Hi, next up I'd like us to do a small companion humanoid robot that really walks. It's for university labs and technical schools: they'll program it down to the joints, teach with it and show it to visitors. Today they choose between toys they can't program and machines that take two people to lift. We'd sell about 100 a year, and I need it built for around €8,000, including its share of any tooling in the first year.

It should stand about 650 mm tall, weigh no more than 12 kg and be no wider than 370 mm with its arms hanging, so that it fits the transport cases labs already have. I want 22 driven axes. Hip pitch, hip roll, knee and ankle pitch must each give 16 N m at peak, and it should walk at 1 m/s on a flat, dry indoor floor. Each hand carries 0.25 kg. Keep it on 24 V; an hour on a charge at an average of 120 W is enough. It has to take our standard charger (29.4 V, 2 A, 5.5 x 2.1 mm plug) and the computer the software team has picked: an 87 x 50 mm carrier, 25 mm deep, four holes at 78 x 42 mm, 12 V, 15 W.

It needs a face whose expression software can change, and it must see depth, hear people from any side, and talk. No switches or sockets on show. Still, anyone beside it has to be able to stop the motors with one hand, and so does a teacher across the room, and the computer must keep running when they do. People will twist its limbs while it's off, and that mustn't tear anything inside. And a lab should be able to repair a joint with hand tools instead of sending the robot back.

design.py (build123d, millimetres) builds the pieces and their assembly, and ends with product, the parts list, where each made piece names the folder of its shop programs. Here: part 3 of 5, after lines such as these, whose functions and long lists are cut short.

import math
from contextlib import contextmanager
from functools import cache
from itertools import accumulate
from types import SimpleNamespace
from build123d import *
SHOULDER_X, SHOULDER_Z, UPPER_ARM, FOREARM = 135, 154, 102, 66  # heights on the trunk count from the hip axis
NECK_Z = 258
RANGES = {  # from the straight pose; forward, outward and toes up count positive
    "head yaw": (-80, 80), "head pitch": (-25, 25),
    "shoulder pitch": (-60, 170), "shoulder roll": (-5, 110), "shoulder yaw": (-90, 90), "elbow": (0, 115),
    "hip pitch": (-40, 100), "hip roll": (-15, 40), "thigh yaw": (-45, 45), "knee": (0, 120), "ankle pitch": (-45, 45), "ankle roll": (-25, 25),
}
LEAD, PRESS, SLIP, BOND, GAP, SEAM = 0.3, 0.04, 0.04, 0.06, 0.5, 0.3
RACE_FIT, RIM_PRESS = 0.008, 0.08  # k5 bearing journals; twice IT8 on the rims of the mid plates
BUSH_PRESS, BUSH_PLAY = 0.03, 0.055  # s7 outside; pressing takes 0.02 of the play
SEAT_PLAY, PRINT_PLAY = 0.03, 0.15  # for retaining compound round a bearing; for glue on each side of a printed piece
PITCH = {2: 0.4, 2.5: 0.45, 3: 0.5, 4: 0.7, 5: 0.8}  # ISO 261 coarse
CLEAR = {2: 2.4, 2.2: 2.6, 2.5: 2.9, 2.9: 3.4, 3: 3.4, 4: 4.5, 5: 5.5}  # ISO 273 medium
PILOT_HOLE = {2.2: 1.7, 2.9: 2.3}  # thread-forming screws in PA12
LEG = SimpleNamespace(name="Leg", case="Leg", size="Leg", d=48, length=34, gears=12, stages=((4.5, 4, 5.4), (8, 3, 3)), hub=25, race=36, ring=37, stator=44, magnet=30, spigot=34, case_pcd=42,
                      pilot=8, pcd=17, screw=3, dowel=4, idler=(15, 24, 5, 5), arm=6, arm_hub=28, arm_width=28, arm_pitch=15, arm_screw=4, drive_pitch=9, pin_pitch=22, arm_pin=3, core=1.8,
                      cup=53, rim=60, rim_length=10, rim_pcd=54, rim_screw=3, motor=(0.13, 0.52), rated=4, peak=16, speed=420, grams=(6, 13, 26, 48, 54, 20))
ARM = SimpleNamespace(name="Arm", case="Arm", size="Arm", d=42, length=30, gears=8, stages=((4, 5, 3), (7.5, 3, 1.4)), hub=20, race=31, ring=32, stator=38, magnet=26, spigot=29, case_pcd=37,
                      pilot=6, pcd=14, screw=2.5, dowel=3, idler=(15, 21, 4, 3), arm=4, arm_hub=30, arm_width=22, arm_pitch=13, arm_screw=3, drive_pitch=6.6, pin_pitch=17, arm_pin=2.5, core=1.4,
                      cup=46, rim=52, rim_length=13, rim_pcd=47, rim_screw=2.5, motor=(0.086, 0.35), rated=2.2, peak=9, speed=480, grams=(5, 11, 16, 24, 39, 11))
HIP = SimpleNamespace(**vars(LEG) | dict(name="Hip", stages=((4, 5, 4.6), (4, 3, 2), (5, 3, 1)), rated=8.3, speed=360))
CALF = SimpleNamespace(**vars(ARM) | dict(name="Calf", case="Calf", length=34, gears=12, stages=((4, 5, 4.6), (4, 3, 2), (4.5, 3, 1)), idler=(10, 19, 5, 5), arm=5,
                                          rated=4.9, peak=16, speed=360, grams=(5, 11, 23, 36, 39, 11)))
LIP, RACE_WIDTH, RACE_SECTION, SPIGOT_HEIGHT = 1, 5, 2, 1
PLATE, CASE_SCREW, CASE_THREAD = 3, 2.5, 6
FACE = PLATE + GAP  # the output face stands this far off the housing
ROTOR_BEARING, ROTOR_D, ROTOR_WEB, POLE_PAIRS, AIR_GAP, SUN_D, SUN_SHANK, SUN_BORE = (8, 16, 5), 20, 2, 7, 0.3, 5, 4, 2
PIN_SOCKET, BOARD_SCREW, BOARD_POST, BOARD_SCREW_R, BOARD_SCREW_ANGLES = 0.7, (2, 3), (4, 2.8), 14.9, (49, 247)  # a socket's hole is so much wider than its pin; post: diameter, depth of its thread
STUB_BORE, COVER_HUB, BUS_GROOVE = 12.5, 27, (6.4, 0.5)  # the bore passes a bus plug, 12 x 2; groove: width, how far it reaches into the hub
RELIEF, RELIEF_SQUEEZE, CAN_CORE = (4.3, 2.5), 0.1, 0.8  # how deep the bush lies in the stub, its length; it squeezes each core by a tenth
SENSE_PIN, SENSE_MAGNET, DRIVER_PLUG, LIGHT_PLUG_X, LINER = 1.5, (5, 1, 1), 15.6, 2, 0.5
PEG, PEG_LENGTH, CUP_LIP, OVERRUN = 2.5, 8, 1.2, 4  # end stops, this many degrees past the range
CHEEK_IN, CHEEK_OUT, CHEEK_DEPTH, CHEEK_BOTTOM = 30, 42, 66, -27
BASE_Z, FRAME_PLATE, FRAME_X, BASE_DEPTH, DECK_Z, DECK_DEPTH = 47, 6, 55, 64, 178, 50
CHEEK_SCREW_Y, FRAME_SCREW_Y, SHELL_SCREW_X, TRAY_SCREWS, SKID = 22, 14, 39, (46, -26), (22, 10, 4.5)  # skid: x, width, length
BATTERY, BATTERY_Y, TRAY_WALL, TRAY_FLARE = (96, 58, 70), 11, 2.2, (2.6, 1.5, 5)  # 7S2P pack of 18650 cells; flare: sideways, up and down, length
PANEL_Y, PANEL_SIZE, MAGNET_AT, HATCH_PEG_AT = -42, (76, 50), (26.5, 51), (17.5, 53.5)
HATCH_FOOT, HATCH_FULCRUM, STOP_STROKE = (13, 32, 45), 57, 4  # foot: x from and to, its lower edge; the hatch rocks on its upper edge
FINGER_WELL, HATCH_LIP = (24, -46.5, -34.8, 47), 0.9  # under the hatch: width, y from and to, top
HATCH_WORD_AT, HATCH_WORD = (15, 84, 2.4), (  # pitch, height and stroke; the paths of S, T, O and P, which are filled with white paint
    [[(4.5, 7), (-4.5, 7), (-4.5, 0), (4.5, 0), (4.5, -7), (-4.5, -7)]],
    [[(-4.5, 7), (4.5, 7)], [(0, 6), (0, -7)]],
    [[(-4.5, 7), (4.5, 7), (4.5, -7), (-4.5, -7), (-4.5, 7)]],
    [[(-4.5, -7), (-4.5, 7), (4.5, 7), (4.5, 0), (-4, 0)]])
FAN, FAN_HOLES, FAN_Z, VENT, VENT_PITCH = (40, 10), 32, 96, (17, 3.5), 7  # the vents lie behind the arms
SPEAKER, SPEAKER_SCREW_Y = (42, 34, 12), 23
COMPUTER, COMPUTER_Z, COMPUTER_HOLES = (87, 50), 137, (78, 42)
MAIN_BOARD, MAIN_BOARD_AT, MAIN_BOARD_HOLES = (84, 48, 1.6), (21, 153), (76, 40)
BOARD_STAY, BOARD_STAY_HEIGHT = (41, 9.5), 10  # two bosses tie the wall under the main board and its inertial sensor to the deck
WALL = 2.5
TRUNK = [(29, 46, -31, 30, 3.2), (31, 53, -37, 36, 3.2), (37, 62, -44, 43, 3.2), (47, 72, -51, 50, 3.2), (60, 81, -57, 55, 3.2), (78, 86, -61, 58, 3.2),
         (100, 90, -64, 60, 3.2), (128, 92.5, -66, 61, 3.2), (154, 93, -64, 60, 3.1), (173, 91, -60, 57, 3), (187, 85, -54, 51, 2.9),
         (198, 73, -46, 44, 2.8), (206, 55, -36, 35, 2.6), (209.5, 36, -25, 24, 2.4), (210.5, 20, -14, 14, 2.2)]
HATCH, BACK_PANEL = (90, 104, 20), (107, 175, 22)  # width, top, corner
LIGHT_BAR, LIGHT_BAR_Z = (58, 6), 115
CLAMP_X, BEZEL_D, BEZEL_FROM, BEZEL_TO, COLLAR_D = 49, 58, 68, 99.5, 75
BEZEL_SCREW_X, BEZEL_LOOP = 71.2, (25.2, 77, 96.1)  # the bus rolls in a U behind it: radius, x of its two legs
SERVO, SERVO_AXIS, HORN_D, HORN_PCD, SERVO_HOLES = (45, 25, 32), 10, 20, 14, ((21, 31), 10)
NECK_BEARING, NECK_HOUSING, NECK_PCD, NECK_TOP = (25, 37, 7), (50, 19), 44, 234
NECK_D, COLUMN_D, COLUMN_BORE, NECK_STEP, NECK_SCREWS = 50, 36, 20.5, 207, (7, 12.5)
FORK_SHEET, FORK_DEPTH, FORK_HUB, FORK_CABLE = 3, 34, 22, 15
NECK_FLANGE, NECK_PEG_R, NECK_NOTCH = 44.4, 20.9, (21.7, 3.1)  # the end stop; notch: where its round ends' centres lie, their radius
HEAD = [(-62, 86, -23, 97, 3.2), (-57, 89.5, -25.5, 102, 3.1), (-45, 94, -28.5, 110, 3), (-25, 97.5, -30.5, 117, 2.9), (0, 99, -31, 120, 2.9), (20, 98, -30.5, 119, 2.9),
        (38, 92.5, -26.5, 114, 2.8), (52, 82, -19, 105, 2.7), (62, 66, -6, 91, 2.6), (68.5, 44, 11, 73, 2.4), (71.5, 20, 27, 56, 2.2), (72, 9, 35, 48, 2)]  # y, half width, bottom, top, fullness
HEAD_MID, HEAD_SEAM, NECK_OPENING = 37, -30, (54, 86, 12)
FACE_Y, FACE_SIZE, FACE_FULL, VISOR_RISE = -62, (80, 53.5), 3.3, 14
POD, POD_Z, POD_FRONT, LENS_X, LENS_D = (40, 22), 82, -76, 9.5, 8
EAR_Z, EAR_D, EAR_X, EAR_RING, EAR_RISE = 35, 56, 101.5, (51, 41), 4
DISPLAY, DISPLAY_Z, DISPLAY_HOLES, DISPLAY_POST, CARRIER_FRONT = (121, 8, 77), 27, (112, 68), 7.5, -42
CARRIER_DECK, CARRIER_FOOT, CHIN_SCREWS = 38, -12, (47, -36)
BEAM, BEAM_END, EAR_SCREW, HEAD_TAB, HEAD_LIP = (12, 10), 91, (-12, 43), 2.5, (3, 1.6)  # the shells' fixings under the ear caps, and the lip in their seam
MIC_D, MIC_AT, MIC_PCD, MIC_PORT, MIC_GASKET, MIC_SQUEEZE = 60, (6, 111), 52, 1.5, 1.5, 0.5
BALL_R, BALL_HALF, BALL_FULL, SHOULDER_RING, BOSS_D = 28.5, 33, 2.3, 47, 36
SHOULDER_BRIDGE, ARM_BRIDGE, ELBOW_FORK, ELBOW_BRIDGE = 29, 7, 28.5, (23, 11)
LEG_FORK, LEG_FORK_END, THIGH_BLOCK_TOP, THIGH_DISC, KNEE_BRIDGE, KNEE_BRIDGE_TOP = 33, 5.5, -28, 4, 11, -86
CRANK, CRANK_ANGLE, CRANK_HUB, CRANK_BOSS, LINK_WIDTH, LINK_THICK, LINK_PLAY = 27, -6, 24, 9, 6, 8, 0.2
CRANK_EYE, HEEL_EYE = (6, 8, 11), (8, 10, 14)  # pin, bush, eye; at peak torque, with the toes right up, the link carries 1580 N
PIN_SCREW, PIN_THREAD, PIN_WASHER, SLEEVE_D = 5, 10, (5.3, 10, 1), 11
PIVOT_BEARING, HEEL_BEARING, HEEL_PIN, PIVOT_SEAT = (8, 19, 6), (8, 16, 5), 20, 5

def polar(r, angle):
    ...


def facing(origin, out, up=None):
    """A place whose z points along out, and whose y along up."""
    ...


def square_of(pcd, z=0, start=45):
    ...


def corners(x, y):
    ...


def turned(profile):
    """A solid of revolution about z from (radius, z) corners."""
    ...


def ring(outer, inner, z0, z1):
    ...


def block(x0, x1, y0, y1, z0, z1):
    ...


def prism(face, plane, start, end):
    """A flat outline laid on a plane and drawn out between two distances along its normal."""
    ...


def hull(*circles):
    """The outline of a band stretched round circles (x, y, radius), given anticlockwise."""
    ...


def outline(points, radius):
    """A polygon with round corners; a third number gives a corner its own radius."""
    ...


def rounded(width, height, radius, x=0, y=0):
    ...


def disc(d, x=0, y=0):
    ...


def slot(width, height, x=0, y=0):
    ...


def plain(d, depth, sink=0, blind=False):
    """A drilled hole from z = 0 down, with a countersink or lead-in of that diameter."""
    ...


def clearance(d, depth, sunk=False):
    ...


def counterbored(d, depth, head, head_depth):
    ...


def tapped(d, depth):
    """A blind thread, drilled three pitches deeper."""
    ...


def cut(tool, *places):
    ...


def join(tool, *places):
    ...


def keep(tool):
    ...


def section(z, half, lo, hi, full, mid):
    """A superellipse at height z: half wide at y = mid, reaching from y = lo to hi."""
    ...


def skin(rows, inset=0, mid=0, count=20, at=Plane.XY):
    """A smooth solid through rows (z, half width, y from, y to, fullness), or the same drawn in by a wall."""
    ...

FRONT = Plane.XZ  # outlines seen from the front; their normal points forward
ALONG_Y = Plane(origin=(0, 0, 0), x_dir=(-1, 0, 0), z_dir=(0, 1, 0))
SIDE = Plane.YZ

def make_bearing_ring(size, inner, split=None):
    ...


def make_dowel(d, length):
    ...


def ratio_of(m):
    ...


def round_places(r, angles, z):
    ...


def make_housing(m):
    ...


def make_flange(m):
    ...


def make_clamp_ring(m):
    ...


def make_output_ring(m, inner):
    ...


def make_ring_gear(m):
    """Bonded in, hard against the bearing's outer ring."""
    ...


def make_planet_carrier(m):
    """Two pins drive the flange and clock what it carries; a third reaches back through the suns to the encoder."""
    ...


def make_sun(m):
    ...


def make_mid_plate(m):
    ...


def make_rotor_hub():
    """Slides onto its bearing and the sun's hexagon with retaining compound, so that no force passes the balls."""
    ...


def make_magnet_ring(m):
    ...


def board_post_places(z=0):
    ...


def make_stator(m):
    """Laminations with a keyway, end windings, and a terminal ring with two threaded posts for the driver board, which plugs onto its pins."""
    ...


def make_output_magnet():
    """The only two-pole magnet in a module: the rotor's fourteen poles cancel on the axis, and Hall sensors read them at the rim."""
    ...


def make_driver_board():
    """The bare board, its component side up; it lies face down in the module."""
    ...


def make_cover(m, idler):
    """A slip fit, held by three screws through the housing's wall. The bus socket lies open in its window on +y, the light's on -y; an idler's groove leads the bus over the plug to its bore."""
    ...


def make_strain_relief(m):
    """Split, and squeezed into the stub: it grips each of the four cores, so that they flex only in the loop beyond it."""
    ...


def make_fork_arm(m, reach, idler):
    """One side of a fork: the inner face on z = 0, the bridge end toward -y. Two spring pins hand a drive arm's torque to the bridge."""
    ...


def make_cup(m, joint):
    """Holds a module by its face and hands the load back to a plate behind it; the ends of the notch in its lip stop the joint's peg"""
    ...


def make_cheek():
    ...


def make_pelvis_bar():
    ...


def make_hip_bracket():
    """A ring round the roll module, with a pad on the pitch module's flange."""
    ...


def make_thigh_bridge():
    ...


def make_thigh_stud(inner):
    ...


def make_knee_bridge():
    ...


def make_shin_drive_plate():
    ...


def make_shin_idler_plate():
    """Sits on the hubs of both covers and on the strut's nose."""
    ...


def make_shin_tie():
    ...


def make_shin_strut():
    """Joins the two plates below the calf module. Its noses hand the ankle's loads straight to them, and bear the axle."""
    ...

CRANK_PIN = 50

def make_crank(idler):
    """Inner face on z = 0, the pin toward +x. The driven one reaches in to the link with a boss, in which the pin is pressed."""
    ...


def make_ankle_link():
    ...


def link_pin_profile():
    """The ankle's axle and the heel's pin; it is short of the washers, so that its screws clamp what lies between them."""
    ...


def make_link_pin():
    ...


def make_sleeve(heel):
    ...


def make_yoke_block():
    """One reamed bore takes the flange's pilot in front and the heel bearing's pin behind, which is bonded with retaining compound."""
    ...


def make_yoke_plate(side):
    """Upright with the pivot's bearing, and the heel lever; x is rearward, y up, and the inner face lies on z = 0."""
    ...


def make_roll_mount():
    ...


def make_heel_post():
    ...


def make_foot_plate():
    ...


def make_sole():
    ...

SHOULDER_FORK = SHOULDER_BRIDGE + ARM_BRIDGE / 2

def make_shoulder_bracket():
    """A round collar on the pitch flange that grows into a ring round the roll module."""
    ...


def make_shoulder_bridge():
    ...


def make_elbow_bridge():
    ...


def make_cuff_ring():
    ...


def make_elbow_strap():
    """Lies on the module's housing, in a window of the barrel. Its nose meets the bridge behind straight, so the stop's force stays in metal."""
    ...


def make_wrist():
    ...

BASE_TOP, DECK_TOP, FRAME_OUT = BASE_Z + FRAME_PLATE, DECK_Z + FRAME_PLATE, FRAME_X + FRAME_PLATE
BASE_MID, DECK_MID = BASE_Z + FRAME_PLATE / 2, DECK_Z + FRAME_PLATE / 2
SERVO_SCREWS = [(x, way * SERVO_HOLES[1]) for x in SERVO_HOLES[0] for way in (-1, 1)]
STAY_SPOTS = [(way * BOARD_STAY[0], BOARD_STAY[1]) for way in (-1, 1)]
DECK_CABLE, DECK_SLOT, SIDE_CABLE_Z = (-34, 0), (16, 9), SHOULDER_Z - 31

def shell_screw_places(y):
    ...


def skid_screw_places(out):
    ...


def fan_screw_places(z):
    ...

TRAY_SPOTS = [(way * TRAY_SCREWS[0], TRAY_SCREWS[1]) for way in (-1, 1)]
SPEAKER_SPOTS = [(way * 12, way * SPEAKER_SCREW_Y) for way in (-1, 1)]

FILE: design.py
BAY = (BATTERY[0] / 2 + 0.6, BATTERY_Y - BATTERY[1] / 2, BASE_TOP + TRAY_WALL, BASE_TOP + TRAY_WALL + BATTERY[2] + 1)  # half width, front, floor, roof
TRAY_FRONT, COMPUTER_POST = BAY[1] - TRAY_WALL, 4
SWITCHES = {"rocker": (-22, 74), "stop": (0, 88), "jack": (25, 74)}  # behind the front hatch
BUSHINGS, STOP_HEAD, STOP_BODY, HATCH_PEG = {"stop": 16, "jack": 8}, (24, 14), 18, 3.5  # threads of 1 mm pitch
STOP_STEM, STOP_COLLAR, STRIKER_R = 12, 2, 3
STRIKER_AT = (PANEL_Y - STOP_HEAD[1] - STRIKER_R, SWITCHES["stop"][1])  # on the back of the hatch; it rests on the stop button's head


def on_panel(part):
    x, z = SWITCHES[part]
    return facing((x, PANEL_Y, z), (0, -1, 0))


def make_tray():
    """The battery's sleeve, with the switch panel before it and walls for the computer and the main board above"""
    half, front, floor, roof = BAY
    out, top, back = half + TRAY_WALL, roof + TRAY_WALL, BASE_DEPTH / 2 - GAP
    board_y, board_z = MAIN_BOARD_AT
    with BuildPart() as tray:
        add(block(-out, out, TRAY_FRONT, back, BASE_TOP, top))
        wide, high, length = TRAY_FLARE
        mouth = lambda x, z, y: ALONG_Y.offset(y) * rounded(2 * (half + x), roof - floor + 2 * z, 0, 0, (roof + floor) / 2).outer_wire()
        add(prism(outline([(-out, back - length - 2), (out, back - length - 2), (out + wide - 1, back), (1 - wide - out, back)], 0), Plane.XY, BASE_TOP, top))
        cut(block(-half, half, front, back, floor, roof))
        cut(Solid.make_loft([mouth(0, 0, back - length), mouth(wide, high, back)], ruled=True))
        edge, (_, width, run) = BASE_DEPTH / 2, SKID  # two skids lead the pack in, and are screwed to the base plate's edge
        skid = outline([(back - length, BASE_TOP), (edge, BASE_TOP), (edge, BASE_Z), (edge + run, BASE_Z), (edge + run, BASE_TOP), (edge + GAP, floor), (back - length, floor)], 0)
        join(prism(skid, SIDE, -width / 2, width / 2), *[Pos(way * SKID[0], 0, 0) for way in (-1, 1)])
        cut(clearance(3, run), *skid_screw_places(run))
        cut(prism(rounded(66, 52, 8, 0, floor + 28.5), FRONT, -front - 1, 1 - TRAY_FRONT))
        add(block(-COMPUTER[0] / 2, COMPUTER[0] / 2, TRAY_FRONT, front, top, COMPUTER_Z + COMPUTER[1] / 2))
        join(plain(6, COMPUTER_POST), *[facing((x, TRAY_FRONT - COMPUTER_POST, COMPUTER_Z + z), (0, -1, 0)) for x, z in corners(COMPUTER_HOLES[0] / 2, COMPUTER_HOLES[1] / 2)])
        cut(plain(PILOT_HOLE[2.2], COMPUTER_POST + TRAY_WALL - 0.8), *computer_screw_places(TRAY_FRONT - COMPUTER_POST))
        add(block(-MAIN_BOARD[0] / 2, MAIN_BOARD[0] / 2, SERVO[1] / 2 + 1, SERVO[1] / 2 + 1 + TRAY_WALL, top, board_z + MAIN_BOARD[1] / 2))
        cut(prism(rounded(56, 60, 6, 0, DECK_Z), ALONG_Y, SERVO[1] / 2, board_y))
        for x, y in STAY_SPOTS:
            add(prism(hull((x, y, 3.5), (x, SERVO[1] / 2, 3.5)), Plane.XY, DECK_Z - BOARD_STAY_HEIGHT, DECK_Z))
            cut(plain(PILOT_HOLE[2.9], BOARD_STAY_HEIGHT), Pos(x, y, DECK_Z))
        join(plain(6, board_y - SERVO[1] / 2 - 1), *board_screw_places(board_y))
        cut(plain(PILOT_HOLE[2.2], board_y - SERVO[1] / 2 - 1), *board_screw_places(board_y))
        add(block(-PANEL_SIZE[0] / 2, PANEL_SIZE[0] / 2, PANEL_Y, PANEL_Y + 2, BASE_TOP + 2, BASE_TOP + PANEL_SIZE[1]))
        add(block(-PANEL_SIZE[0] / 2, PANEL_SIZE[0] / 2, PANEL_Y, TRAY_FRONT, BASE_TOP + 2, BASE_TOP + 2 + TRAY_WALL))  # a shelf that takes a slap on the stop
        for way in (-1, 1):
            add(block(way * (PANEL_SIZE[0] / 2 - 2), way * PANEL_SIZE[0] / 2, PANEL_Y, TRAY_FRONT, BASE_TOP + 2, BASE_TOP + PANEL_SIZE[1]))
            add(block(way * HATCH_FOOT[0], way * HATCH_FOOT[1], PANEL_Y, PANEL_Y + 5, HATCH_FOOT[2], HATCH_FULCRUM))
            cut(plain(6 + 2 * PRINT_PLAY, 3), facing((way * MAGNET_AT[0], PANEL_Y, MAGNET_AT[1]), (0, -1, 0)))
            cut(plain(HATCH_PEG + GAP, 5, HATCH_PEG + GAP + 1), facing((way * HATCH_PEG_AT[0], PANEL_Y, HATCH_PEG_AT[1]), (0, -1, 0)))
        for x, y in TRAY_SPOTS:
            add(prism(hull((x, y, 3.5), (x, TRAY_FRONT - 1.5, 3.5)), Plane.XY, BASE_TOP, BASE_TOP + 9))
            cut(plain(PILOT_HOLE[2.9], 9), Pos(x, y, BASE_TOP + 9))
        cut(prism(rounded(19.2, 12.9, 0, *SWITCHES["rocker"]), FRONT, -PANEL_Y - 2, -PANEL_Y))
        for part, thread in BUSHINGS.items():
            cut(plain(thread + LEAD, 2), on_panel(part))
    return tray.part


def computer_screw_places(y):
    return [facing((x, y, COMPUTER_Z + z), (0, -1, 0)) for x, z in corners(COMPUTER_HOLES[0] / 2, COMPUTER_HOLES[1] / 2)]


def board_screw_places(y):
    return [facing((x, y, MAIN_BOARD_AT[1] + z), (0, 1, 0)) for x, z in corners(MAIN_BOARD_HOLES[0] / 2, MAIN_BOARD_HOLES[1] / 2)]


def make_main_board():
    with BuildPart() as board:
        with BuildSketch():
            RectangleRounded(*MAIN_BOARD[:2], 2)
            with GridLocations(*MAIN_BOARD_HOLES, 2, 2):
                Circle(2.7 / 2, mode=Mode.SUBTRACT)
        extrude(amount=MAIN_BOARD[2])
    return board.part

def make_computer():
    """Carrier, 70 x 45 module, finned cooler and fan, standing on z = 0"""
    with BuildPart() as computer:
        add(prism(rounded(*COMPUTER, 2), Plane.XY, 0, 1.6))
        cut(plain(2.7, 1.6), *[Pos(x, y, 1.6) for x, y in corners(COMPUTER_HOLES[0] / 2, COMPUTER_HOLES[1] / 2)])
        add(block(-35, 35, -22.5, 22.5, 1.6, 8))
        add(block(-29, 29, -20, 20, 8, 11))
        join(block(-0.6, 0.6, -20, 20, 11, 19), *[Pos(x, 0, 0) for x in range(-28, 29, 7)])
        add(block(-18, 18, -18, 18, 19, 25))
        cut(ring(33, 14, 20, 25))
    return computer.part


def make_battery():
    with BuildPart() as battery:
        Box(*BATTERY, align=(Align.CENTER, Align.CENTER, Align.MIN))
        fillet(battery.edges().filter_by(Axis.Y), 6)
        fillet(battery.faces().sort_by(Axis.Y)[0].edges(), 2)
    return battery.part


def make_rocker_switch():
    with BuildPart() as switch:
        add([block(-10.5, 10.5, -7.5, 7.5, 0, 2), block(-9.5, 9.5, -6.35, 6.35, -11, 0), block(-3.9, 3.9, -2.4, 2.4, -17.1, -11)])
        add(prism(outline([(-8.3, 2), (8.3, 2), (8.3, 5), (-8.3, 3)], 0), FRONT, -5, 5))
    return switch.part


def make_stop_switch():
    thread, bore, floor = BUSHINGS["stop"] / 2, STOP_STEM / 2 + 0.1, -STOP_STROKE - 3
    return turned([(0, floor), (bore, floor), (bore, STOP_COLLAR), (thread + 2, STOP_COLLAR), (thread + 2, 0), (thread, 0), (thread, -9),
                   (thread - 1, -9), (thread - 1, 4 - STOP_BODY), (2, 4 - STOP_BODY), (2, -STOP_BODY), (0, -STOP_BODY)])


def make_stop_button():
    r, height, under = STOP_HEAD[0] / 2, STOP_HEAD[1], STOP_COLLAR + STOP_STROKE
    return turned([(0, height), (r - 6, height), (r - 3, height - 0.8), (r, height - 3), (r, under), (STOP_STEM / 2, under), (STOP_STEM / 2, -2), (0, -2)])


def make_fan():
    size, thick = FAN
    with BuildPart() as blower:
        add(prism(rounded(size, size, 3), Plane.XY, 0, thick))
        cut(ring(size - 2, size / 2, 0, thick))
        join(block(size / 4 - 1, size / 2 - 0.5, -1, 1, thick - 1.5, thick), *[Rot(0, 0, 90 * k) for k in range(4)])
        join(block(size / 4 - 1, size / 2 - 2, -4, 4, -0.4, 0.4), *[Pos(0, 0, thick / 2 - 1) * Rot(0, 0, 360 * k / 7) * Rot(35, 0, 0) for k in range(7)])
        cut(clearance(3, thick), *fan_screw_places(thick))
    return blower.part


def make_stop_receiver():
    with BuildPart() as receiver:
        add(prism(rounded(FAN[0], FAN[0], 3), Plane.XY, 0, 2))
        add(prism(rounded(FAN[0] - 4, FAN[0] - 16, 2), Plane.XY, 2, FAN[1]))
        cut(clearance(3, 2), *fan_screw_places(2))
    return receiver.part


def make_speaker():
    """Its ears lie under z = 0, and its cone looks down into the open pelvis, far from the microphones."""
    length, width, height = SPEAKER
    with BuildPart() as speaker:
        add(prism(rounded(length, width, 5), Plane.XY, FRAME_PLATE - GAP - height, FRAME_PLATE - GAP))
        for x, y in SPEAKER_SPOTS:
            add(prism(hull((x, 0, 4), (x, y, 4)), Plane.XY, -2, 0))
            cut(clearance(3, 2), Pos(x, y, 0))
        cut(turned([(0, 0), (width / 2 - 3, 0), (5, 3), (0, 2)]), Pos(0, 0, FRAME_PLATE - GAP - height))
    return speaker.part


def make_jack():
    return turned([(0, -7), (2.85, -7), (2.85, 2), (5, 2), (5, 0), (4, 0), (4, -8), (3.25, -8), (3.25, -13), (0, -13)])


def make_panel_nut(part, across):
    with BuildPart() as nut:
        with BuildSketch():
            RegularPolygon(across / 2, 6, major_radius=False)
            Circle(BUSHINGS[part] / 2, mode=Mode.SUBTRACT)
        extrude(amount=4)
    return nut.part


def make_deck_grommet():
    with BuildPart() as grommet:
        add(prism(slot(*[size - BOND for size in DECK_SLOT]), Plane.XY, 0, FRAME_PLATE))
        cut(prism(slot(*[size - 2 * LINER for size in DECK_SLOT]), Plane.XY, 0, FRAME_PLATE))
    return grommet.part


# ---------------------------------------------------------------- shells
@cache
def trunk_skin(inset=0):
    return skin(TRUNK, inset, -3, 26)


@cache
def trunk_wall():
    """The whole hollow trunk, open for pelvis, shoulders and neck."""
    with BuildPart() as wall:
        add(trunk_skin())
        cut(trunk_skin(WALL))
        cut(prism(rounded(2 * CHEEK_OUT + 1, CHEEK_DEPTH + 1, 1), Plane.XY, 0, BASE_Z - 4))
        cut(plain(BEZEL_D + 2 * LEAD, 2 * SHOULDER_X), facing((SHOULDER_X, 0, SHOULDER_Z), (1, 0, 0)))
        cut(plain(COLLAR_D + 2 * LEAD, 30), Pos(0, 0, NECK_STEP + 15))
    return wall.part


def door(size, way, grow=0):
    width, top, corner = size
    return prism(rounded(width + 2 * grow, top + 40 + 2 * grow, corner + grow, 0, top / 2 - 20), FRONT, -way * 10, -way * 80)


def light_bar_slot(way, grow=0):
    return prism(slot(LIGHT_BAR[0] + 2 * grow, LIGHT_BAR[1] + 2 * grow, 0, LIGHT_BAR_Z), FRONT, -way * LIGHT_BAR_FOOT[way], -way * 80)


LIGHT_BAR_FOOT, CLAMP_TUBE, CLAMP_FLOOR, TAB = {-1: 61.5, 1: 56.5}, 9, 3, 3


def make_trunk_shell(way):
    """way: -1 the front, 1 the rear."""
    with BuildPart() as shell:
        add(trunk_wall() & block(-100, 100, way * SEAM / 2, way * 80, 0, 220))
        cut(door(HATCH if way < 0 else BACK_PANEL, way, GAP))
        tubes = []
        for side in (-1, 1):
            tubes.append(block(side * (SHELL_SCREW_X - 4), side * 75, way * BASE_DEPTH / 2, way * (BASE_DEPTH / 2 + TAB), BASE_Z + 0.2, BASE_TOP + 0.2))
            if way < 0:
                tubes.append(prism(disc(CLAMP_TUBE - 1, side * CLAMP_X, SHOULDER_Z), FRONT, SEAM / 2, 70))
            else:
                tubes.append(prism(disc(CLAMP_TUBE, side * CLAMP_X, SHOULDER_Z), FRONT, -SEAM / 2, -46))
                tubes.append(block(side * CLAMP_X, side * 85, 38, 46, SHOULDER_Z - CLAMP_TUBE / 2 + 1, SHOULDER_Z + CLAMP_TUBE / 2 - 1))
        duct = lambda grow, near: block(-FRAME_OUT - FAN[1] - GAP, -100, way * near, way * (FAN[0] / 2 + grow), FAN_Z - FAN[0] / 2 - grow, FAN_Z + FAN[0] / 2 + grow)
        for tube in (*tubes, duct(1.6, SEAM / 2) - duct(0, 0)):
            add(tube & trunk_skin(WALL / 2))
        for k in range(-2, 3):  # the fan blows out on the right; air comes in on the left and by the pelvis
            cut(prism(slot(*VENT, way * (FAN[0] - VENT[0] - 1) / 2, FAN_Z + k * VENT_PITCH), SIDE, -100, 100))
        cut(clearance(3, TAB), *[p for p in shell_screw_places(BASE_DEPTH / 2 + TAB) if p.position.Y * way > 0])
        if way < 0:
            cut(plain(PILOT_HOLE[2.9], 12), *[facing((side * CLAMP_X, -SEAM / 2, SHOULDER_Z), (0, 1, 0)) for side in (-1, 1)])
            join(plain(CLAMP_TUBE - 3, SEAM) - plain(CLEAR[2.9], SEAM), *[facing((side * CLAMP_X, SEAM / 2, SHOULDER_Z), (0, 1, 0)) for side in (-1, 1)])
            cut(light_bar_slot(way, PRINT_PLAY))
            cut(Pos(0, 0, 2) * door(HATCH, way, GAP) & trunk_skin(HATCH_LIP))  # the hatch's top edge rises as it rocks in
        else:
            cut(counterbored(2.9, 46, 6.2, 46 - SEAM / 2 - CLAMP_FLOOR), *[facing((side * CLAMP_X, 46, SHOULDER_Z), (0, 1, 0)) for side in (-1, 1)])
    return shell.part


def hatch_rock():
    """The angle at which the striker has pushed the stop button home."""
    y, z = STRIKER_AT[0] - PANEL_Y, STRIKER_AT[1] - HATCH_FULCRUM
    return round(math.degrees(math.asin((y + STOP_STROKE) / math.hypot(y, z)) - math.atan2(y, z)), 2)


def letter_face(paths, width):
    """Round-ended strokes along the paths, joined into one outline."""
    with BuildSketch() as sketch:
        for path in paths:
            for a, b in zip(path, path[1:]):
                add(hull((*a, width / 2), (*b, width / 2)))
    return sketch.face()


def make_hatch():
    """The strike plate of the stop button: a slap rocks it inward on the upper edges of its two feet, and their magnets bring it back. A finger in the well under its rim pulls it off."""
    (near, far, sole), (width, front, back, top), (y, z) = HATCH_FOOT, FINGER_WELL, STRIKER_AT
    well = lambda grow, floor: prism(rounded(width + 2 * grow, back - front + 2 * grow, 3 + grow, 0, (front + back) / 2), Plane.XY, floor, top + grow)
    with BuildPart() as hatch:
        add(trunk_wall() & door(HATCH, -1, -SEAM))
        cut(block(-50, 50, -CHEEK_DEPTH / 2 - 2, 0, 0, BASE_Z))
        inside = [block(way * near, way * far, -70, PANEL_Y, sole, HATCH_FULCRUM) for way in (-1, 1)]
        for piece in (*inside, prism(hull((y - 8, z, STRIKER_R), (y, z, STRIKER_R)), SIDE, -5, 5), well(0.9, 20)):
            add(piece & trunk_skin(WALL / 2))
        cut(well(0, 20))
        pitch, height, stroke = HATCH_WORD_AT
        for k, paths in enumerate(HATCH_WORD):
            cut(Pos(pitch * (k - 1.5), 0, height) * prism(letter_face(paths, stroke), FRONT, 40, 80) - trunk_skin(HATCH_LIP))
        for way in (-1, 1):
            cut(plain(6 + 2 * PRINT_PLAY, 3), facing((way * MAGNET_AT[0], PANEL_Y, MAGNET_AT[1]), (0, 1, 0)))
            join(make_dowel(HATCH_PEG, 4), facing((way * HATCH_PEG_AT[0], PANEL_Y - 1, HATCH_PEG_AT[1]), (0, 1, 0)))
    return hatch.part


PANEL_SCREW_SEAT = 46
PAD, PAD_X, PAD_Z, PAD_SQUEEZE = (6, 3, 28), 22, 76, 0.3  # foam on two ribs holds the battery against the front of its sleeve
PAD_BACK = BATTERY_Y + BATTERY[1] / 2 + PAD[1] * (1 - PAD_SQUEEZE)


def make_back_panel():
    top = BACK_PANEL[1]
    with BuildPart() as panel:
        add(trunk_wall() & door(BACK_PANEL, 1))
        cut(block(-60, 60, 0, CHEEK_DEPTH / 2 + 2, 0, BASE_Z))
        inside = [prism(disc(8.6, 0, BASE_MID), ALONG_Y, BASE_DEPTH / 2, 70), block(-12, 12, 47, 70, top - 7, top - 4)]
        inside += [block(x - PAD[0] / 2, x + PAD[0] / 2, PAD_BACK, 70, PAD_Z, PAD_Z + PAD[2]) for x in (-PAD_X, PAD_X)]
        for piece in inside:
            add(piece & trunk_skin(WALL / 2))
        add(block(-12, 12, 47, 53, top - 7, top + 3) & trunk_skin(WALL + 0.2))
        cut(counterbored(3, 60 - BASE_DEPTH / 2, 6.2, 60 - PANEL_SCREW_SEAT), facing((0, 60, BASE_MID), (0, 1, 0)))
        cut(light_bar_slot(1, PRINT_PLAY))
    return panel.part


def make_light_bar(way):
    with BuildPart() as lens:
        add(light_bar_slot(way))
        keep(Pos(0, way * 0.4, 0) * trunk_skin())
    return lens.part


def bezel_screw_places():
    return round_places(BEZEL_D / 2, (0, 180), BEZEL_SCREW_X)


def make_shoulder_bezel():
    """The dark collar between trunk and shoulder. It is screwed to the cup's rim, and leaves a ring 4 wide and 24 long round the cup, in which the bus rolls."""
    r, seated, rim = BEZEL_D / 2, ARM.rim / 2 + PRINT_PLAY, FRAME_OUT + ARM.rim_length
    with BuildPart() as bezel:
        add(turned([(seated, BEZEL_FROM), (r, BEZEL_FROM), (r, BEZEL_TO - 1.5), (r - 1.5, BEZEL_TO), (BOSS_D / 2 + 3, BEZEL_TO), (BOSS_D / 2 + 3, BEZEL_TO + 3.5), (BOSS_D / 2 + 2.2, BEZEL_TO + 4.3),
                    (BOSS_D / 2 + GAP, BEZEL_TO + 4.3), (BOSS_D / 2 + GAP, BEZEL_TO - 1.6), (r - 1.8, BEZEL_TO - 1.6), (r - 1.8, rim), (seated, rim)]))
        cut(clearance(2, r - seated + 1, sunk=True), *bezel_screw_places())
    return bezel.part


# ================================================================ neck
NECK_HOUSING_TOP, HORN_FACE = DECK_TOP + NECK_HOUSING[1], SERVO[2] / 2 + FACE
COLUMN_FOOT = DECK_Z + FACE


def make_servo_case():
    """Origin on the axis, midway between the horn and the idler disc; the long end toward +x."""
    length, width, height = SERVO
    with BuildPart() as case:
        add(prism(rounded(length, width, 2, length / 2 - SERVO_AXIS), Plane.XY, -height / 2, height / 2))
        cut(plain(6.1, height), Pos(0, 0, height / 2))
        cut(plain(2, 6), *[facing((x, y, way * height / 2), (0, 0, way)) for x, y in SERVO_SCREWS for way in (-1, 1)])
    return case.part


def make_servo_horn():
    face = SERVO[2] / 2 + 0.1
    with BuildPart() as horn:
        add(turned([(0, HORN_FACE), (HORN_D / 2, HORN_FACE), (HORN_D / 2, face), (3, face), (3, -face), (HORN_D / 2, -face), (HORN_D / 2, -HORN_FACE), (0, -HORN_FACE)]))
        cut(plain(3, HORN_FACE - face), *square_of(HORN_PCD, HORN_FACE), *square_of(HORN_PCD, -face))
    return horn.part


def neck_housing_profile():
    r, top, bore = NECK_HOUSING[0] / 2, NECK_HOUSING_TOP, (NECK_BEARING[1] + SEAT_PLAY) / 2
    return [(bore - 1.5, DECK_TOP), (r - LEAD, DECK_TOP), (r, DECK_TOP + LEAD), (r, top - LEAD), (r - LEAD, top), (bore + LEAD, top), (bore, top - LEAD), (bore, top - NECK_BEARING[2]), (bore - 1.5, top - NECK_BEARING[2])]


NECK_PORT, COLUMN_PORT, COLUMN_PORT_Z = (8, 12), (6.4, 11.4), DECK_TOP + 6.2  # for two flat cables on edge, each end of their spiral in a rubber clamp
FLAT, FLAT_TURNS = (0.25, 10.5), 3.5  # thickness and width
NECK_PEG_AT = Pos(0, NECK_PEG_R, NECK_STEP - LEAD - PEG_LENGTH)


def make_neck_housing():
    with BuildPart() as housing:
        add(turned(neck_housing_profile()))
        cut(tapped(3, 7), *[p * Rot(180, 0, 0) for p in square_of(NECK_PCD, DECK_TOP)])
        cut(plain(PEG, NECK_HOUSING_TOP - NECK_PEG_AT.position.Z, blind=True), Pos(0, NECK_PEG_R, NECK_HOUSING_TOP))
        cut(block(-NECK_HOUSING[0], 0, -NECK_PORT[0] / 2, NECK_PORT[0] / 2, DECK_TOP, DECK_TOP + NECK_PORT[1]))
    return housing.part


def column_profile():
    journal, r, top = (NECK_BEARING[0] + RACE_FIT) / 2, COLUMN_D / 2, NECK_HOUSING_TOP
    return [(0, COLUMN_FOOT), (journal - LEAD, COLUMN_FOOT), (journal, COLUMN_FOOT + LEAD), (journal, top), (journal + 1.5, top), (journal + 1.5, top + 1), (NECK_FLANGE / 2, top + 1), (NECK_FLANGE / 2, NECK_STEP), (r, NECK_STEP),
            (r, NECK_TOP - LEAD), (r - LEAD, NECK_TOP), (COLUMN_BORE / 2 + LEAD, NECK_TOP), (COLUMN_BORE / 2, NECK_TOP - LEAD), (COLUMN_BORE / 2, COLUMN_FOOT + PLATE), (0, COLUMN_FOOT + PLATE)]


def make_neck_column():
    """The ends of the notch in its flange stop on the housing's peg."""
    centre, r = NECK_NOTCH
    slack = math.sqrt((r - PEG / 2) ** 2 - (centre - NECK_PEG_R) ** 2) / NECK_PEG_R
    half = RANGES["head yaw"][1] + OVERRUN - math.degrees(slack)
    with BuildPart() as column:
        add(turned(column_profile()))
        with BuildSketch(Plane.XY.offset(NECK_STEP)):
            SlotArc(Edge.make_three_point_arc(polar(centre, 90 - half), (0, centre), polar(centre, 90 + half)), 2 * r)
        extrude(amount=NECK_HOUSING_TOP - NECK_STEP, mode=Mode.SUBTRACT)
        cut(clearance(3, PLATE), *square_of(HORN_PCD, COLUMN_FOOT + PLATE))
        cut(tapped(3, 7), *[Pos(x, y, NECK_TOP) for x, y in corners(*NECK_SCREWS)])
        cut(prism(slot(*COLUMN_PORT, 0, COLUMN_PORT_Z), SIDE, 0, NECK_BEARING[0]))
    return column.part


def make_flat_clamp(column):
    """Split rubber, squeezed into the port of the column or of the housing; its slit grips both flat cables."""
    thick, width = FLAT
    with BuildPart() as clamp:
        if column:
            add(ring(NECK_BEARING[0], COLUMN_BORE, DECK_TOP, NECK_HOUSING_TOP))
            keep(prism(rounded(COLUMN_PORT[0] + 2 * RELIEF_SQUEEZE, COLUMN_PORT[1], COLUMN_PORT[0] / 2 - 0.1, 0, COLUMN_PORT_Z), SIDE, 0, NECK_BEARING[0]))
        else:
            add(ring(NECK_HOUSING[0], NECK_BEARING[1] - 3, DECK_TOP, DECK_TOP + NECK_PORT[1]))
            keep(prism(rounded(NECK_PORT[0] + 2 * RELIEF_SQUEEZE, 2 * NECK_PORT[1], 0, 0, DECK_TOP), SIDE, -NECK_HOUSING[0], 0))
        cut(prism(rounded(2 * thick * (1 - RELIEF_SQUEEZE), width, 0, 0, COLUMN_PORT_Z), SIDE, -NECK_HOUSING[0], NECK_HOUSING[0]))
    return clamp.part


def make_neck_sleeve():
    r, bore, line = NECK_D / 2, COLUMN_D / 2 + 0.15, (NECK_STEP + NECK_TOP) / 2 + 1
    with BuildPart() as sleeve:
        add(turned([(bore, NECK_STEP), (r - 1, NECK_STEP), (r - 1, line - 1), (r - 1.6, line), (r, line + 0.6), (r, NECK_TOP - 2), (r - 2, NECK_TOP), (bore, NECK_TOP)]))
    return sleeve.part


def make_neck_collar():
    r, bore, top = COLLAR_D / 2, NECK_HOUSING[0] / 2 + PRINT_PLAY, NECK_HOUSING_TOP
    return turned([(22.5, top), (bore, top), (bore, top - 4), (r, top - 4), (r, top + 5.5), (r - 2, top + 7), (27, top + 10), (NECK_D / 2, top + 10), (NECK_D / 2, top + 2), (22.5, top + 2)])


FORK_RISE = NECK_Z - NECK_TOP


def neck_fork_side():
    """The outline of an upright: x runs fore and aft, y up from the column."""
    straight = 2 * FORK_SHEET + 1
    with BuildSketch() as side:
        add(hull((-FORK_DEPTH / 2 + 2, straight, 2), (FORK_DEPTH / 2 - 2, straight, 2), (0, FORK_RISE, FORK_HUB / 2)))
        with Locations((0, straight / 2)):
            Rectangle(FORK_DEPTH, straight)
    return side.face()


def make_neck_fork():
    """One bent strip; origin on top of the column."""
    t, out = FORK_SHEET, HORN_FACE + FORK_SHEET
    with BuildPart() as fork:
        add(prism(outline([(-out, 0, 2 * t), (out, 0, 2 * t), (out, 40), (out - t, 40), (out - t, t, t), (t - out, t, t), (t - out, 40), (-out, 40)], 0), FRONT, -FORK_DEPTH / 2, FORK_DEPTH / 2))
        keep(prism(neck_fork_side(), SIDE, -out, out))
        cut(plain(FORK_CABLE, t), Pos(0, 0, t))
        cut(clearance(3, t), *[Pos(x, y, t) for x, y in corners(*NECK_SCREWS)])
        cut(clearance(3, 2 * out), *[facing((out, 0, FORK_RISE), (1, 0, 0)) * p for p in square_of(HORN_PCD)])
    return fork.part


# ================================================================ head; origin on its pitch axis
PITCH_SERVO_AT = facing((0, 0, 0), (1, 0, 0), (0, -1, 0))
CHIN_SPOTS = [(way * CHIN_SCREWS[0], CHIN_SCREWS[1]) for way in (-1, 1)]
CARRIER_BACK, CARRIER_WALL, HEAD_BOSS_FLOOR = 16, 3, 3
DISPLAY_SPOTS = [(x, DISPLAY_Z + z) for x, z in corners(DISPLAY_HOLES[0] / 2, DISPLAY_HOLES[1] / 2)]
CAMERA, CAMERA_HOLES, CAMERA_LENS = (36, 15, 15), (-13, 13), 17  # short-base stereo module
USB_SOCKET, USB_WINDOW = (8.4, 2.6, 6.2), (15, 9)  # USB-C; the window passes its plug, 12 x 6.5
DISPLAY_BACK = CARRIER_FRONT - DISPLAY_POST
MIC_SPOTS, MIC_PORTS = [(way * 8, 0) for way in (-1, 1)], [polar(MIC_PCD / 2, 45 * k) for k in range(8)]
EAR_FLOOR, EAR_RECESS, EAR_SCREW_X = BEAM_END + HEAD_TAB + 2 * PRINT_PLAY, 2, EAR_X - 3


def make_head_carrier():
    """Hangs on the pitch servo and holds display and camera; its beam holds both shells at the ears"""
    t, x, cheek, deck = CARRIER_WALL, CHIN_SCREWS[0], SERVO[2] / 2, CARRIER_DECK + CARRIER_WALL
    y, z = EAR_SCREW
    with BuildPart() as carrier:
        add(prism(outline([(-x - 5, CARRIER_FRONT, 0), (x + 5, CARRIER_FRONT, 0), (x + 5, 0), (26, CARRIER_BACK), (-26, CARRIER_BACK), (-x - 5, 0)], 5), Plane.XY, CARRIER_DECK, deck))
        add(prism(rounded(*BEAM, 1, y, z), SIDE, -BEAM_END, BEAM_END))
        face = outline([(-60, DISPLAY_Z - 38), (60, DISPLAY_Z - 38), (60, DISPLAY_Z + 38), (18, POD_Z + 8), (-18, POD_Z + 8), (-60, DISPLAY_Z + 38)], 4)
        add(prism(face, ALONG_Y, CARRIER_FRONT, CARRIER_FRONT + t))
        add([prism(disc(7, a, b), FRONT, -CARRIER_FRONT, -DISPLAY_BACK) for a, b in DISPLAY_SPOTS])
        cut(prism(rounded(76, 34, 6, 0, 16), ALONG_Y, CARRIER_FRONT, CARRIER_FRONT + t))
        cut(prism(rounded(76, 18, 6, 0, 55), ALONG_Y, CARRIER_FRONT, CARRIER_FRONT + t))
        gusset = outline([(CARRIER_FRONT, CARRIER_FOOT), (CHIN_SCREWS[1] + 6, CARRIER_FOOT), (-14, CARRIER_DECK), (CARRIER_FRONT, CARRIER_DECK)], 0)
        for way in (-1, 1):
            add(block(way * cheek, way * (cheek + t), -SERVO[1] / 2 - 1, SERVO[1] / 2 + 1, SERVO_HOLES[0][0] - 4, CARRIER_DECK))
            add(prism(gusset, SIDE, way * (x - 5), way * (x - 5 + t)))
            cut(plain(PILOT_HOLE[2.9], 12), facing((way * BEAM_END, y, z), (way, 0, 0)))
        for a, b in CHIN_SPOTS:
            add(block(a - 5, a + 5, CARRIER_FRONT, b + 6, CARRIER_FOOT, CARRIER_FOOT + 8))
            cut(plain(PILOT_HOLE[2.9], 8), Pos(a, b, CARRIER_FOOT + 8))
        cut(clearance(2, t), *servo_screw_places(cheek + t))
        cut(prism(rounded(*USB_WINDOW, 2, 0, POD_Z), ALONG_Y, CARRIER_FRONT, CARRIER_FRONT + t))
        cut(clearance(2.5, t + DISPLAY_POST), *[facing((a, CARRIER_FRONT + t, b), (0, 1, 0)) for a, b in (*DISPLAY_SPOTS, *[(a, POD_Z) for a in CAMERA_HOLES])])
    return carrier.part


def servo_screw_places(x):
    return [facing((way * x, y, z), (way, 0, 0)) for way in (-1, 1) for z, y in SERVO_SCREWS]


def make_display():
    """A 5 inch panel, close behind the visor, on which the eyes and the smile are drawn; its back lies on z = 0."""
    with BuildPart() as display:
        add(prism(rounded(DISPLAY[0], DISPLAY[2], 3), Plane.XY, 0, DISPLAY[1]))
        cut(plain(2.5, 6), *[facing((x, z - DISPLAY_Z, 0), (0, 0, -1)) for x, z in DISPLAY_SPOTS])
    return display.part


def make_camera():
    with BuildPart() as camera:
        add(prism(rounded(CAMERA[0], CAMERA[1], 2), Plane.XY, 0, CAMERA[2]))
        join(plain(LENS_D - 0.5, CAMERA_LENS), *[Pos(way * LENS_X, 0, CAMERA[2] + CAMERA_LENS) for way in (-1, 1)])
        cut(plain(2.5, 6), *[facing((x, 0, 0), (0, 0, -1)) for x in CAMERA_HOLES])
        cut(prism(slot(*USB_SOCKET[:2]), Plane.XY, 0, USB_SOCKET[2]))
    return camera.part


def make_microphones():
    """Each microphone hangs under a port in the board, whose top lies on z = 0."""
    with BuildPart() as board:
        add(plain(MIC_D, 1.6))
        join(block(-2, 2, -1.5, 1.5, -2.8, -1.6), *[Rot(0, 0, 45 * k) * Pos(MIC_PCD / 2, 0) for k in range(8)])
        cut(plain(1, 1.6), *[Pos(*spot) for spot in MIC_PORTS])
        cut(clearance(2.2, 1.6), *[Pos(*spot) for spot in MIC_SPOTS])
    return board.part


def make_microphone_gasket():
    with BuildPart() as gasket:
        add(ring(MIC_D - 1, 2 * MIC_PCD - MIC_D + 1, -MIC_SQUEEZE, MIC_GASKET - MIC_SQUEEZE))
        cut(plain(2 * MIC_PORT, MIC_GASKET), *[Pos(x, y, MIC_GASKET - MIC_SQUEEZE) for x, y in MIC_PORTS])
    return gasket.part


# ---------------------------------------------------------------- shells and face
@cache
def head_skin(inset=0):
    return skin([(HEAD[0][0] + inset, *HEAD[0][1:]), *HEAD[1:]] if inset else HEAD, inset, HEAD_MID + 4, 22, ALONG_Y)


def face_outline(grow, y):
    half, high = FACE_SIZE[0] + grow, FACE_SIZE[1] + grow
    return ALONG_Y * section(y, half, HEAD_MID - high, HEAD_MID + high, FACE_FULL, HEAD_MID)


def face_prism(grow, y0, y1):
    return Solid.extrude(Face(face_outline(grow, y0)), (0, y1 - y0, 0))


def pod_prism(grow, y0, y1):
    return prism(rounded(POD[0] + 2 * grow, POD[1] + 2 * grow, 7 + grow, 0, POD_Z), ALONG_Y, y0, y1)


@cache
def head_wall():
    with BuildPart() as wall:
        add(head_skin())
        cut(head_skin(WALL))
        cut(prism(rounded(*NECK_OPENING), Plane.XY, -40, -15))
    return wall.part


def ear_screw_places(x):
    return [facing((way * x, *EAR_SCREW), (way, 0, 0)) for way in (-1, 1)]


def make_head_front():
    """Its lip enters the rear shell all round, and its two tabs reach back to the ears."""
    (reach, thick), edge, (y, z) = HEAD_LIP, HEAD_SEAM - SEAM / 2, EAR_SCREW
    band = lambda inset, start, end: Solid.extrude((head_skin(inset) & Face(ALONG_Y.offset(edge))).face().moved(Pos(0, start - edge, 0)), (0, end - start, 0))
    with BuildPart() as shell:
        add(head_wall() & block(-110, 110, -80, edge, -40, 130))
        with BuildPart(mode=Mode.PRIVATE) as lip:
            add([band(WALL / 2, edge - reach, edge), band(WALL + SEAM, edge, edge + reach)])
            cut(band(WALL + SEAM + thick, edge - reach, edge + reach))
            cut(prism(rounded(*NECK_OPENING), Plane.XY, -40, -15))
        add(lip.part)
        for way in (-1, 1):
            add(prism(hull((edge - reach, z, 7), (y, z, 6)), SIDE, way * (BEAM_END + PRINT_PLAY), way * (BEAM_END + PRINT_PLAY + HEAD_TAB)))
        cut(clearance(2.9, HEAD_TAB + 1), *ear_screw_places(EAR_FLOOR))
        cut(face_prism(-5, FACE_Y - 1, FACE_Y + 8))
        cut(pod_prism(-3, FACE_Y - 1, FACE_Y + 8))
        for a, b in CHIN_SPOTS:
            add(prism(disc(10, a, b), Plane.XY, -35, CARRIER_FOOT) & head_skin(WALL / 2))
            cut(counterbored(2.9, 25, 6.2, 25 - HEAD_BOSS_FLOOR), facing((a, b, CARRIER_FOOT - 25), (0, 0, -1)))
    return shell.part


def make_head_rear():
    (outer, inner), (mic_y, mic_z) = EAR_RING, MIC_AT
    with BuildPart() as shell:
        add(head_wall() & block(-110, 110, HEAD_SEAM + SEAM / 2, 80, -40, 130))
        for way in (-1, 1):
            at = facing((0, 0, EAR_Z), (way, 0, 0))
            add(at * turned([(0, EAR_X - 12), (EAR_D / 2, EAR_X - 12), (EAR_D / 2, EAR_X - 1.2), (EAR_D / 2 - 1.2, EAR_X), (0, EAR_X)]) - head_skin(WALL / 2))
            add(prism(disc(12, *EAR_SCREW), SIDE, way * EAR_FLOOR, way * EAR_SCREW_X))
            cut(ring(outer + 2 * PRINT_PLAY, inner - 2 * PRINT_PLAY, EAR_X - EAR_RECESS, EAR_X), at)
            cut(plain(5, 14), facing((way * EAR_X, (outer + inner) / 4, EAR_Z), (way, 0, 0)))  # for the light's lead
        cut(counterbored(2.9, EAR_X - EAR_FLOOR, 6.2, EAR_X - EAR_SCREW_X), *ear_screw_places(EAR_X))
        # Each microphone has its own sealed duct through the crown
        add(Pos(0, mic_y) * ring(MIC_D, 2 * MIC_PCD - MIC_D, mic_z + MIC_GASKET - MIC_SQUEEZE, 125) & head_skin(WALL / 2))
        cut(plain(MIC_PORT, 14), *[Pos(x, mic_y + y, mic_z + 14) for x, y in MIC_PORTS])
        for x, y in MIC_SPOTS:
            add(prism(disc(5.5, x, mic_y + y), Plane.XY, mic_z, 125) & head_skin(WALL / 2))
            cut(plain(PILOT_HOLE[2.2], 6), facing((x, mic_y + y, mic_z), (0, 0, -1)))
    return shell.part


def make_ear_light():
    outer, inner = EAR_RING
    with BuildPart() as lens:
        add(ring(outer, inner, 1 - EAR_RECESS, EAR_RISE))
        fillet(lens.edges().filter_by(GeomType.CIRCLE).group_by(Axis.Z)[-1].sort_by(SortBy.RADIUS)[-1], 2)
    return lens.part


def make_ear_cap():
    """A dab of silicone holds it; it is peeled off to reach the screw that closes the head."""
    r = EAR_RING[1] / 2 - PRINT_PLAY
    with BuildPart() as cap:
        with BuildSketch(Plane.XZ):
            with BuildLine():
                Polyline((r, EAR_RISE - 1), (r, 0), (0, 0), (0, EAR_RISE + 1.6))
                TangentArc((0, EAR_RISE + 1.6), (r, EAR_RISE - 1), tangent=(1, 0))
            make_face()
        revolve(axis=Axis.Z)
    return cap.part


def make_face_bezel():
    with BuildPart() as bezel:
        add(Solid.make_loft([face_outline(grow, FACE_Y - rise) for grow, rise in ((6, 0), (5.4, 2), (4.2, 3.8), (2.4, 4.8))]))
        cut(face_prism(LEAD, FACE_Y - 6, FACE_Y + 1))
        cut(pod_prism(0.2, FACE_Y - 6, FACE_Y + 1))
    return bezel.part


@cache
def visor_skin(inset=0):
    half, high = FACE_SIZE
    rows = [(FACE_Y - VISOR_RISE * rise + inset, (half - inset) * f, HEAD_MID - (high - inset) * f, HEAD_MID + (high - inset) * f, full)
            for rise, f, full in ((1, 0.08, 2.2), (0.965, 0.25, 2.4), (0.85, 0.5, 2.7), (0.63, 0.75, 3), (0.37, 0.93, 3.2), (0.15, 0.99, FACE_FULL), (0, 1, FACE_FULL))]
    return skin(rows, 0, HEAD_MID, 14, ALONG_Y)


def make_visor():
    """One smoked window, notched at the top for the camera pod."""
    with BuildPart() as visor:
        add(visor_skin())
        cut(visor_skin(2))
        cut(pod_prism(0.2, FACE_Y - 20, FACE_Y + 1))
    return visor.part


def make_camera_pod():
    with BuildPart() as pod:
        add(pod_prism(0, POD_FRONT, FACE_Y))
        fillet(pod.faces().sort_by(Axis.Y)[0].edges(), 2.2)
        cut(prism(slot(POD[0] - 8, POD[1] - 9, 0, POD_Z), ALONG_Y, POD_FRONT, POD_FRONT + 1.5))
        cut(plain(LENS_D, 20), *[facing((way * LENS_X, POD_FRONT, POD_Z), (0, -1, 0)) for way in (-1, 1)])
    return pod.part


# ================================================================ the pieces: shape, and what each is made of or bought as
NAVY, BLACK, SLATE, GLOW = "#1a3464 paint", "#141416 plastic", "#34363b paint", "#35d6ff plastic"
GUNMETAL, BRIGHT, DARK = "#4a4b4e anodised aluminium", "#8e8d89 anodised aluminium", "#1c1d20 anodised aluminium"
ALU, ALU_HARD, ALU_SHEET, STEEL, STAINLESS = "aluminium 6061-T6", "aluminium 7075-T6", "aluminium 5052-H32", "free-cutting steel 11SMnPb30", "stainless steel 303"
SHAPES, PIECES = {}, {}


def made(name, shape, material, finish, **more):
    SHAPES[name], PIECES[name] = shape, {"folder": name.lower().replace(" ", "_"), "material": material, "finish": finish, **more}


def bought(name, shape, sold_as, finish=None, material=None, grams=None, **more):
    told = {"finish": finish, "material": material, "grams": grams}
    SHAPES[name], PIECES[name] = shape, {"bought": sold_as, **{k: v for k, v in told.items() if v}, **more}


def threads(d, depth, places):
    return [{"male": False, "d": d, "pitch": PITCH[d], "from": list(p.position), "to": list((p * Pos(0, 0, -depth)).position)} for p in places]


def bearing(name, size, sold_as, **more):
    for inner in (False, True):
        bought(f"{name} {'inner' if inner else 'outer'} ring", lambda inner=inner: make_bearing_ring(size, inner), sold_as, **more)

def size_pieces(m):
    """What all modules of a size share."""
    n, races = m.size, m.grams[:2]
    made(f"{n} flange", lambda: make_flange(m), ALU_HARD, BRIGHT)
    made(f"{n} clamp ring", lambda: make_clamp_ring(m), ALU_HARD, "aluminium")
    made(f"{n} mid plate", lambda: make_mid_plate(m), ALU, "aluminium")
    made(f"{n} cover", lambda: make_cover(m, False), ALU, DARK)
    bought(f"{n} idler grommet", lambda: make_strain_relief(m), f"split strain relief bush {STUB_BORE} x {RELIEF[1]}, gripping two cores of {m.core} and two of {CAN_CORE}", "black rubber", "rubber NBR", 0.3)
    bought(f"{n} fork pin", lambda: ring(m.arm_pin + PRESS, m.arm_pin / 2, -m.arm - 6, 0), f"slotted spring pin ISO 8752, {m.arm_pin} x {m.arm + 6}", "steel", "spring steel")
    for inner in (False, True):
        bought(f"{n} output bearing {'inner' if inner else 'outer'} ring", lambda inner=inner: make_output_ring(m, inner), f"crossed roller bearing {m.hub} x {m.race} x {RACE_WIDTH}, sealed", "steel", "steel", races[not inner])


def drive_pieces(m):
    """The gear sets are case-hardened, of module 0.3, and are made to order by a gear maker; at peak torque their flanks bear 1500 MPa at most."""
    n, (annulus, planets, stator, magnet), (rated, peak) = m.name, m.grams[2:], m.motor
    gear_set = f"planetary gear set {ratio_of(m)}:1 ({' x '.join(str(stage[0]) for stage in m.stages)}), {m.ring} x {m.gears}, {m.peak} N m peak, with a hexagon input shank"
    motor = f"frameless brushless motor {m.stator} x 9, {2 * POLE_PAIRS} poles, 24 V, {m.speed * ratio_of(m) // 6} rpm, {rated} N m rated, {peak} peak, with a thermistor, plug pins and two M2 posts"
    bought(f"{n} ring gear", lambda: make_ring_gear(m), gear_set, "blackened steel", "steel", annulus)
    bought(f"{n} planet carrier", lambda: make_planet_carrier(m), gear_set, "steel", "steel", planets)
    bought(f"{n} sun shaft", lambda: make_sun(m), gear_set, "steel", "steel", 1.5)
    bought(f"{n} stator", lambda: make_stator(m), motor, "copper", "copper", stator, threads=threads(BOARD_SCREW[0], BOARD_POST[1], board_post_places()))
    bought(f"{n} rotor", lambda: make_magnet_ring(m), motor, "nickel", "steel", magnet)


for module in (LEG, ARM):
    size_pieces(module)
for module in (LEG, ARM, HIP, CALF):
    drive_pieces(module)
for module in (LEG, ARM, CALF):
    made(f"{module.case} housing", lambda m=module: make_housing(m), ALU, DARK)
    made(f"{module.case} idler cover", lambda m=module: make_cover(m, True), ALU, DARK)
made("Leg cup", lambda: make_cup(LEG, "thigh yaw"), ALU, DARK)
made("Arm cup", lambda: make_cup(ARM, "shoulder yaw"), ALU, DARK)
made("Shoulder cup", lambda: make_cup(ARM, "shoulder pitch"), ALU, DARK)
made("Rotor hub", make_rotor_hub, STEEL, "blackened steel")
made("Driver board", make_driver_board, "FR4", "green plastic")
bought("Output encoder magnet", make_output_magnet, "diametric encoder ring magnet {} x {} x {}".format(*SENSE_MAGNET), "nickel", "steel", 0.15)
bought("Stop peg", lambda: ring(PEG + PRESS, PEG / 3, 0, PEG_LENGTH), f"heavy coiled spring pin ISO 8748, {PEG} x {PEG_LENGTH}", "steel", "spring steel")
bearing("Rotor bearing", ROTOR_BEARING, "BEARING 688")
bearing("Leg idler", LEG.idler, "BEARING 6802")
bearing("Arm idler", ARM.idler, "ball bearing 6702, 15 x 21 x 4", finish="steel", material="steel", grams=1.7)
bearing("Calf idler", CALF.idler, "BEARING 6800")
bearing("Pivot bearing", PIVOT_BEARING, "BEARING 698")
bearing("Heel bearing", HEEL_BEARING, "BEARING 688")
bearing("Neck bearing", NECK_BEARING, "BEARING 6805")

made("Pelvis cheek", make_cheek, ALU, BRIGHT)
made("Pelvis bar", make_pelvis_bar, STAINLESS, "stainless steel")
made("Hip bracket", make_hip_bracket, ALU_HARD, GUNMETAL)
made("Leg drive arm", lambda: make_fork_arm(LEG, LEG_FORK, False), ALU, GUNMETAL)
made("Leg idler arm", lambda: make_fork_arm(LEG, LEG_FORK, True), ALU, GUNMETAL)
made("Thigh bridge", make_thigh_bridge, ALU, GUNMETAL)
made("Thigh stud", lambda: make_thigh_stud(False), ALU, BRIGHT)
made("Inner thigh stud", lambda: make_thigh_stud(True), ALU, BRIGHT)
made("Knee bridge", make_knee_bridge, ALU, DARK)
made("Shin drive plate", make_shin_drive_plate, ALU_HARD, GUNMETAL)
made("Shin idler plate", make_shin_idler_plate, ALU_HARD, GUNMETAL)
made("Shin tie", make_shin_tie, STEEL, "blackened steel")
made("Shin strut", make_shin_strut, ALU_HARD, DARK)
made("Drive crank", lambda: make_crank(False), ALU_HARD, GUNMETAL)
made("Idler crank", lambda: make_crank(True), ALU_HARD, GUNMETAL)
made("Ankle link", make_ankle_link, ALU_HARD, BRIGHT)
made("Link pin", make_link_pin, "alloy steel 42CrMo4", "blackened steel")
made("Link sleeve", lambda: make_sleeve(True), STAINLESS, "stainless steel")
made("Crank sleeve", lambda: make_sleeve(False), STAINLESS, "stainless steel")
bought("Crank pin", lambda: make_dowel(CRANK_EYE[0] + RACE_FIT, CRANK_PIN), f"hardened dowel pin ISO 8734, {CRANK_EYE[0]} x {CRANK_PIN}", "steel", "steel")
bought("Heel pin", lambda: make_dowel(HEEL_BEARING[0] + RACE_FIT, HEEL_PIN), f"hardened dowel pin ISO 8734, {HEEL_BEARING[0]} x {HEEL_PIN}", "steel", "steel")
bought("Pin washer", lambda: ring(PIN_WASHER[1], PIN_WASHER[0], 0, PIN_WASHER[2]), f"ISO7089 M{PIN_SCREW}")
for name, (pin, bush, _), shaft in (("Link bush", CRANK_EYE, CRANK_EYE[0] + RACE_FIT), ("Heel bush", HEEL_EYE, 2 * link_pin_profile()[2][0])):
    bore = round(shaft + BUSH_PLAY, 2)
    bought(name, lambda bore=bore, bush=bush: ring(bush + BUSH_PRESS, bore, 0, LINK_THICK), f"sintered bronze bush {pin} x {bush} x {LINK_THICK}, sized with a {bore} mandrel after pressing", "bronze", "bronze")
made("Yoke block", make_yoke_block, ALU, DARK)
made("Yoke plate", lambda: make_yoke_plate(1), ALU_HARD, BRIGHT)
made("Mirrored yoke plate", lambda: make_yoke_plate(-1), ALU_HARD, BRIGHT)
made("Roll mount", make_roll_mount, ALU_HARD, DARK)
made("Heel post", make_heel_post, ALU, DARK)
made("Foot plate", make_foot_plate, ALU, DARK)
made("Sole", make_sole, "rubber NBR", "black rubber")

made("Shoulder bracket", make_shoulder_bracket, ALU, GUNMETAL)
made("Shoulder drive arm", lambda: make_fork_arm(ARM, SHOULDER_FORK, False), ALU, DARK)
made("Shoulder idler arm", lambda: make_fork_arm(ARM, SHOULDER_FORK, True), ALU, DARK)
made("Shoulder bridge", make_shoulder_bridge, ALU, GUNMETAL)
made("Elbow bridge", make_elbow_bridge, ALU, GUNMETAL)
made("Elbow drive arm", lambda: make_fork_arm(ARM, ELBOW_FORK, False), ALU, DARK)
made("Elbow idler arm", lambda: make_fork_arm(ARM, ELBOW_FORK, True), ALU, DARK)
made("Elbow strap", make_elbow_strap, ALU, GUNMETAL)
made("Cuff ring", make_cuff_ring, ALU, DARK)
made("Wrist", make_wrist, ALU, GUNMETAL)
